Network and server rooms hold equipment that has no rack ears of its own: modems, small switches, desktop computers. Fitters need a fixed, vented shelf, two units (2U) high, that carries such equipment in a 19-inch cabinet. Many cabinets have no rear posts in reach, so the shelf must hang from the front posts alone.

One fitter should be able to mount or remove the empty shelf from the front with a screwdriver, without moving its neighbours. Equipment is pushed in from the front and must not slide off at the sides or rear. It may need tying down, and its cables need tying along the sides. Warm air must be able to rise through the shelf. The shelf must make electrical contact with plated posts when it is mounted. It is used indoors in dry rooms and should be black, like the cabinets.

The maker is a general metalwork firm with machining, tube work, laser cutting, punching, presses, folding, several kinds of welding, riveting and painting. Outside suppliers provide castings, extrusions, mouldings, plating and standard fixings.

| Subject | Target or limit |
|---|---|
| Rack interface | IEC 60297, 2U: face 482.6 x 88.1 mm; 450 mm between posts |
| Fixing points | M6 cage nuts, 465.1 mm across; 6.35, 38.1 and 82.55 mm above the lower unit line |
| Load | 25 kg, evenly spread, with no lasting bend |
| Sag of the carrying surface at that load | 5 mm at most |
| Room for equipment | at least 400 wide, 300 deep, 70 mm high |
| Overall depth | 400 mm at most |
| Open area for air | at least 100 cm² |
| Mass without fixings | 2.5 kg at most |
| Volume | 10,000 a year, in lots of several hundred |

---

## What hanging from two posts does to the shelf

The load is 25 x 9.81 = 245 N. On a shelf about 350 mm deep its centre lies 174 mm behind the posts' front faces, so the moment is 245 x 0.174 = 43 N·m. The shelf's own weight brings it to about 46 N·m.

The rear wants to drop. The tops of the ears press on the posts and the bottoms try to lift off, so the lower screws are pulled. With the outer screws 76.2 mm apart, each lower screw takes 46 / 0.0762 / 2 = 300 N. That is little for an M6 screw, but the ear must pass it into the wall by bending.

There are two separate problems: ears that need thickness, and a wide deck that must be stiff without much mass.

## Why the deck and sides are separate pieces

The obvious tray is one folded blank. The brief's mass limit and the ears pull its thickness in opposite directions.

| Option | Result | Verdict |
|---|---|---|
| One steel blank, 2 mm | Deck 2.36 kg, walls and ears about 0.6 kg: 2.9 kg | Too heavy |
| One steel blank, 1.5 mm | About 2.2 kg, but ear stress rises by (2/1.5)², from an estimated 172 to 306 MPa | Above the 235 MPa yield of S235 |
| 2 mm sides, flat deck without lips | Deck needs 1.9 mm to hold the sag on simple supports: 2.9 kg in all | Too heavy |
| 2 mm steel sides, 1.2 mm steel deck with lips | 2.22 kg of steel | Chosen |

A single blank has a second fault. The ears reach 11 mm below the deck's top face, right beside the front lip, so lip and ears would have to be cut from the same metal.

## A thin deck with two lips

The deck is 439 mm wide and 352 mm deep. It rests on flanges whose inner edges are 404 mm apart. As a plain 1.2 mm sheet on simple supports, its second moment of area is 352 x 1.2³ / 12 = 51 mm⁴, and it would sag about 20 mm. A 10 mm lip along the front and rear raises that to about 860 mm⁴, or just over 1 mm of sag for the deck bending as one beam. The sheet between the lips dips further; I estimate 3.1 mm in all, still to be tested.

The rear lip turns up and stops equipment. The front lip turns down, because an upstand there would catch equipment being pushed in. This sets the deck's height: its top lies 11 mm above the foot of the ears, the front lip ends 1 mm above that foot, and 77.1 mm remains above the deck.

Air passes through 60 round-ended slots, 30 x 7 mm, at 45 degrees. Each opens 23 x 7 + π x 3.5² = 199 mm², so together they give 120 cm². They lie in three pairs of rows, which leaves two unbroken bands about 52 mm wide running from side to side to carry load across. Straps pass through the same slots.

## Walls that follow the moment

The top of each wall lies 88.1 mm above the ear's foot for the first 142 mm, then slopes at 45 degrees to a tail 35 mm above that foot. Full height to the rear would add 0.15 kg a side and bring the coated shelf to about 2.57 kg, over the limit.

The tail is strong enough. Behind the slope each wall carries 0.35 N/mm over 157 mm, or 4.3 N·m. On the flat wall alone, 23.6 x 2 mm, that gives 23 MPa. The tail still stands 24 mm above the deck to keep equipment in.

A 21 mm flange turns inward under the deck, so the load presses the joint together. Three holes in each tail take cable ties, or an earth lead once the paint around the hole is scraped off; there is a smaller one near the front.

## The corner where ear, wall and flange meet

The body is 446 mm wide, leaving 2 mm to each post when centred. The ear's inside bend radius is 1.6 mm, so it fits in that gap. This is only 0.8 of the thickness, so the blank is cut with both bends at 45 degrees to the rolling direction.

The ear's bend and the flange's bend run towards the same corner. A relief 9 mm wide separates them. Its front corner has a 6 mm radius to lead the lower screw's pull into the wall.

The ear slots are 9 x 7 mm and lie level, to take up scatter in the rack's width. Their ends stay 5.3 mm from the bend line, just outside the 5 mm half-opening of the folding die. With 0.08 mm of powder on each face they are still 6.84 mm high for an M6 screw.

## Making 10,000 a year

| Piece | Material | Process | What it asks of the shape |
|---|---|---|---|
| Deck, 1 | S235, 1.2 mm | Turret punching from sheared sheet; two press-brake bends | Plain rectangle, one repeated vent shape, inside radius of one thickness |
| Sides, 2 mirrored | S235, 2 mm | Pierced and blanked in a die; two press-brake bends | One flat blank for both hands, holes clear of bends |
| Whole shelf | Black powder, about 80 microns | Coated after welding, with the backs of the ears masked | Open corners that drain |

The sides share one blank, so a single die makes 20,000 a year. A dedicated die of the deck's size would be far larger and dearer, so the deck stays on the turret.

Spot welds join deck to flanges. Rivet heads would stand up under the equipment, and a long arc seam would pull the thin deck out of flat. There are seven welds a side, 50 mm apart and 12 mm from the wall's inner face, so a 16 mm electrode clears the wall.

Four half-sheared pegs, 5 mm across and 0.7 mm long, locate the deck. On each side the front peg enters a 5.4 mm hole and the rear one a slot 7.4 mm long, which takes up error in the distance between them.

Six M6 x 16 screws, six washers and six cage nuts are bought and packed with the shelf.

## Order of assembly

1. Stand both sides in a welding gauge that holds the ears.
2. Lower the deck until its pegs enter the flanges, then weld.
3. Wash, pretreat, mask the backs of the ears, powder coat and cure.
4. Pack with the fixings.

In the rack, the fitter clips in the nuts, slides the shelf in, starts the lower screws and then the others, levels it and tightens all six.

## Check against the brief

| Target | Verdict |
|---|---|
| Rack face and opening | Met: 482.6 x 88.1 mm; body 446 mm |
| Fixing points | Met: slots on all six centres |
| Front posts only; one fitter, from the front | Met: six screws, all reached from the front |
| 25 kg without lasting bend | To be tested: estimated 172 MPa beside the lower slots, about 209 at a stiffly clamped washer's rim |
| Sag up to 5 mm | To be tested: estimated 3.1 mm |
| Equipment room | Met: 442 wide, 350 deep, 77 mm high |
| Depth up to 400 mm | Met: 352 mm |
| Open area of 100 cm² | Met: 120 cm² |
| Mass up to 2.5 kg | Met: 2.22 kg of steel and about 0.05 kg of powder |
| Stops at sides and rear | Met: 24 mm and 10 mm above the deck |
| Tying equipment and cables | Met: deck slots and wall holes |
| Contact with plated posts | Met by the bare ear backs; painted posts need an earth lead |
| Black, dry indoor use | Met |
| 10,000 a year, in lots | Met by the chosen processes; not costed |

I accept these weak spots:

- All six screws matter. With only the outer four under stiff washers, the estimated local peak passes yield.
- A hard sideways push on a fully loaded shelf can yield the root of the relief locally.
- The front lip starts 1.4 mm above the unit line. Full spread load brings it down to about that line, and the same load concentrated in the middle may push it slightly into the next unit.
- The laps under the deck get no powder, which limits the shelf to dry rooms.
- A 1.5 mm seam shows between deck and walls, and the relief shows above the deck.

design.py (build123d, millimetres) builds the pieces and their assembly, and ends with product, the parts list, where each made piece names the folder of its shop programs. Its other words: joins: how the copies of a body hold; order: each copy with the way it comes from, and how far; stands: false if it is held, hung or bolted down; mounted: what a wall, door or bench holds; carries: the load of its use; yearly: how many are made in a year; spec: the ratings, loads, sizes and flows of such a product; tools: tool points with their payload.

FILE: design.py
"""2U fixed vented cantilever shelf for 19-inch racks: a deck spot-welded onto two folded sides.
The ears reach 11 below the deck's face, right beside its front lip. In one blank, ears and lip would need the same
metal, so the sides are pieces of their own, located by four half-shears in the deck."""
from build123d import *


# Rack face: IEC 60297, 19 inch, 2U
U = 44.45
PANEL_W = 482.6
PANEL_H = 2 * U - 0.8
RACK_HOLES_X = 465.1
RACK_HOLES_Z = [PANEL_H / 2 + z for z in (6.35 - U, -6.35, U - 6.35)]
EAR_SLOT = (9, 7)  # for M6 rack screws; ends clear of the brake's die
BODY_W = 446  # passes the 450 between the posts
DEPTH = 352

# Deck
DECK_T = 1.2  # thickness and inside bend radius
DECK_W = 439  # reaches the root of each wall's bend; the lips end 1.5 from the walls
DECK_TOP = 11  # above the foot of the ears
LIP_H = 10  # from the deck's top face: the front lip down, the rear lip up
DECK_Y = DEPTH / 2
DECK_Z = DECK_TOP - DECK_T  # underside
VENT = (30, 7)
VENT_ANGLE = 135
VENT_PITCH = 40
VENT_COLUMNS = 10
VENT_BANDS = 3  # of two rows each
BAND_PITCH = 115
PEG_D = 5  # half-shears, each a pit on top
PEG_H = 0.7  # and a peg below that locates the side for welding
PEG_PITCH = (416, 300)

# Sides
SIDE_T = 2  # for the pull of the lower rack screws on the ears
SIDE_R = 1.6  # inside bend radius, small enough to clear the post's edge
SIDE_BEND = SIDE_R + SIDE_T  # outside radius
EAR_W = (PANEL_W - BODY_W) / 2
EAR_SLOT_X = (RACK_HOLES_X - BODY_W) / 2
NOTCH = 2  # a 90 degree vee on the line between the two units
WALL_L = 350  # ends short of the rear lip, which leaves the corner open
TALL_L = 142
TAIL_H = 35
TAIL_Y = TALL_L + PANEL_H - TAIL_H  # foot of the 45 degree slope
WALL_HOLE_Z = 21
FRONT_HOLE_D, FRONT_HOLE_Y = 5, 15
TAIL_HOLE_D, TAIL_HOLES_Y = 6.5, (255, 295, 335)
CORNER_R, SMALL_R = 2, 1
FLANGE_W = 21  # weld flange under the deck
FOOT_Y, FLANGE_Y = 8, 17  # the wall's foot behind the ear ends, and the flange begins
FLANGE_Z = DECK_Z - SIDE_T
FLANGE_BEND_Z = FLANGE_Z + SIDE_BEND  # where the flat of the wall begins
RELIEF_Z = 14  # top of the bend relief between foot and flange
SWEEP_R, RELIEF_R = 6, 2.5  # its corners, which lead the lower screw's pull into the wall
PEG_HOLE_D = PEG_D + 0.4  # in the flange, for the front peg
PEG_SLOT_L = PEG_HOLE_D + 2  # for the rear peg
PEG_X = (BODY_W - PEG_PITCH[0]) / 2  # from the wall's outer face
PEGS_Y = (DECK_Y - PEG_PITCH[1] / 2, DECK_Y + PEG_PITCH[1] / 2)


def folded_section(*corners):
    """Section of a fold in a side, from the corners of its middle line."""
    with BuildSketch() as section:
        with BuildLine():
            FilletPolyline(*corners, radius=SIDE_R + SIDE_T / 2)
        trace(line_width=SIDE_T)
    return section.sketch


def make_deck():
    """Origin: the middle of the underside."""
    y, z = (DEPTH - DECK_T) / 2, DECK_T / 2
    with BuildPart() as deck:
        with BuildSketch(Plane.YZ):
            with BuildLine():
                FilletPolyline((y, DECK_T + LIP_H), (y, z), (-y, z), (-y, DECK_T - LIP_H), radius=1.5 * DECK_T)
            trace(line_width=DECK_T)
        extrude(amount=DECK_W / 2, both=True)

        with BuildSketch():  # vents
            with GridLocations(0, BAND_PITCH, 1, VENT_BANDS):
                with GridLocations(VENT_PITCH, VENT_PITCH, VENT_COLUMNS, 2):
                    SlotOverall(*VENT, rotation=VENT_ANGLE)
        extrude(amount=DECK_T, mode=Mode.SUBTRACT)

        with GridLocations(*PEG_PITCH, 2, 2):  # half-shears
            with Locations((0, 0, -PEG_H / 2)):
                Cylinder(PEG_D / 2, PEG_H)
            with Locations((0, 0, DECK_T - PEG_H / 2)):
                Cylinder(PEG_D / 2, PEG_H, mode=Mode.SUBTRACT)
    return deck.part


def make_right_side():
    """Origin: where the wall's outer face meets the ear's front face, at the foot of the ear."""
    m = SIDE_T / 2
    ear_section = folded_section((EAR_W, m), (-m, m), (-m, FOOT_Y))
    flange_section = folded_section((-FLANGE_W, FLANGE_Z + m), (-m, FLANGE_Z + m), (-m, FLANGE_BEND_Z + m))
    with BuildPart() as side:
        with BuildSketch(Plane.YZ) as wall:
            Polygon((SIDE_BEND, 0), (FOOT_Y, 0), (FOOT_Y, RELIEF_Z), (FLANGE_Y, RELIEF_Z), (FLANGE_Y, FLANGE_BEND_Z),
                    (WALL_L, FLANGE_BEND_Z), (WALL_L, TAIL_H), (TAIL_Y, TAIL_H), (TALL_L, PANEL_H),
                    (SIDE_BEND, PANEL_H), align=None)
            fillet([v for v in wall.vertices() if v.X > FLANGE_Y and v.Y > RELIEF_Z], SMALL_R)
            for y, radius in ((FOOT_Y, SWEEP_R), (FLANGE_Y, RELIEF_R)):  # relief
                fillet(wall.vertices().sort_by_distance((y, RELIEF_Z))[0], radius)
            with Locations((FRONT_HOLE_Y, WALL_HOLE_Z)):
                Circle(FRONT_HOLE_D / 2, mode=Mode.SUBTRACT)
            with Locations([(y, WALL_HOLE_Z) for y in TAIL_HOLES_Y]):
                Circle(TAIL_HOLE_D / 2, mode=Mode.SUBTRACT)
        extrude(amount=-SIDE_T)

        with BuildSketch():  # ear
            add(ear_section)
        extrude(amount=PANEL_H)
        with BuildSketch(Plane.XZ):
            with Locations([(EAR_SLOT_X, z) for z in RACK_HOLES_Z]):
                SlotOverall(*EAR_SLOT)
            with Locations((EAR_W, PANEL_H / 2)):
                RegularPolygon(NOTCH, 4)
        extrude(amount=-SIDE_T, mode=Mode.SUBTRACT)
        ear_edges = side.edges().filter_by(Axis.Y).filter_by_position(Axis.X, EAR_W - NOTCH, EAR_W).sort_by(Axis.Z)
        fillet([ear_edges[0], ear_edges[-1]], CORNER_R)
        fillet(ear_edges[1:-1], SMALL_R)

        with BuildSketch(Plane.XZ.offset(-FLANGE_Y)):  # weld flange
            add(flange_section)
        extrude(amount=FLANGE_Y - WALL_L)
        fillet(side.edges().filter_by(Axis.Z).group_by(Axis.X)[0], CORNER_R)
        with BuildSketch(Plane.XY.offset(FLANGE_Z)):
            with Locations((-PEG_X, PEGS_Y[0])):
                Circle(PEG_HOLE_D / 2)
            with Locations((-PEG_X, PEGS_Y[1])):
                SlotOverall(PEG_SLOT_L, PEG_HOLE_D, rotation=90)
        extrude(amount=SIDE_T, mode=Mode.SUBTRACT)
        fillet(side.edges().filter_by(Axis.X).group_by(Axis.Z)[0].sort_by(Axis.Y)[-1], SMALL_R)  # heel of the foot
    return side.part


def make_left_side():
    """The same blank, folded the other way."""
    return mirror(make_right_side(), Plane.YZ)


if __name__ == "__main__":
    deck, left_side, right_side = make_deck(), make_left_side(), make_right_side()
    assembly = Compound(children=[
        Location((-BODY_W / 2, 0, 0)) * left_side,  # Left side-1
        Location((BODY_W / 2, 0, 0)) * right_side,  # Right side-1
        Location((0, DECK_Y, DECK_Z)) * deck,  # Deck-1
    ])

RATED_KG = 25
# The ears' backs are masked, so that the rack screws bond the shelf to the posts on bare metal
STEEL = {"material": "mild steel S235", "finish": "black paint"}  # the paint is powder, RAL 9005
SIDES = ["Left side-1", "Right side-1"]
product = {
    "name": "2U fixed vented rack shelf",
    "yearly": 10000,
    "pieces": {
        "Deck": {"folder": "deck", **STEEL},
        "Left side": {"folder": "left_side", **STEEL},
        "Right side": {"folder": "right_side", **STEEL},
    },
    # Seven spot welds a flange, 7 from its edge and 50 apart, from 40 to 340 behind the ears' face:
    # a 16 mm electrode clears the wall, the pegs and the rear lip
    "joins": [["Deck-1", side, "weld"] for side in SIDES],
    "order": [{"put": SIDES}, {"put": ["Deck-1"], "from": [0, 0, 1], "travel": 100}],  # in a welding gauge
    "stands": False,
    "mounted": SIDES,  # only their ears are held, by six M6 screws and washers in the posts' cage nuts
    "carries": [{"on": ["Deck-1"], "newtons": round(RATED_KG * 9.81)}],  # evenly spread
    "spec": {
        "size": [PANEL_W, DEPTH, PANEL_H],
        "grams": 2220,  # of steel
        "rated_kg": RATED_KG,
        "mates": [[side, "rack 19 2U"] for side in SIDES],
        # Drawn out by both sides once the six rack screws, which are no pieces here, are undone
        "swap": {"pull": [0, -1, 0], "grip": "Right side-1", "tools": True},
    },
}
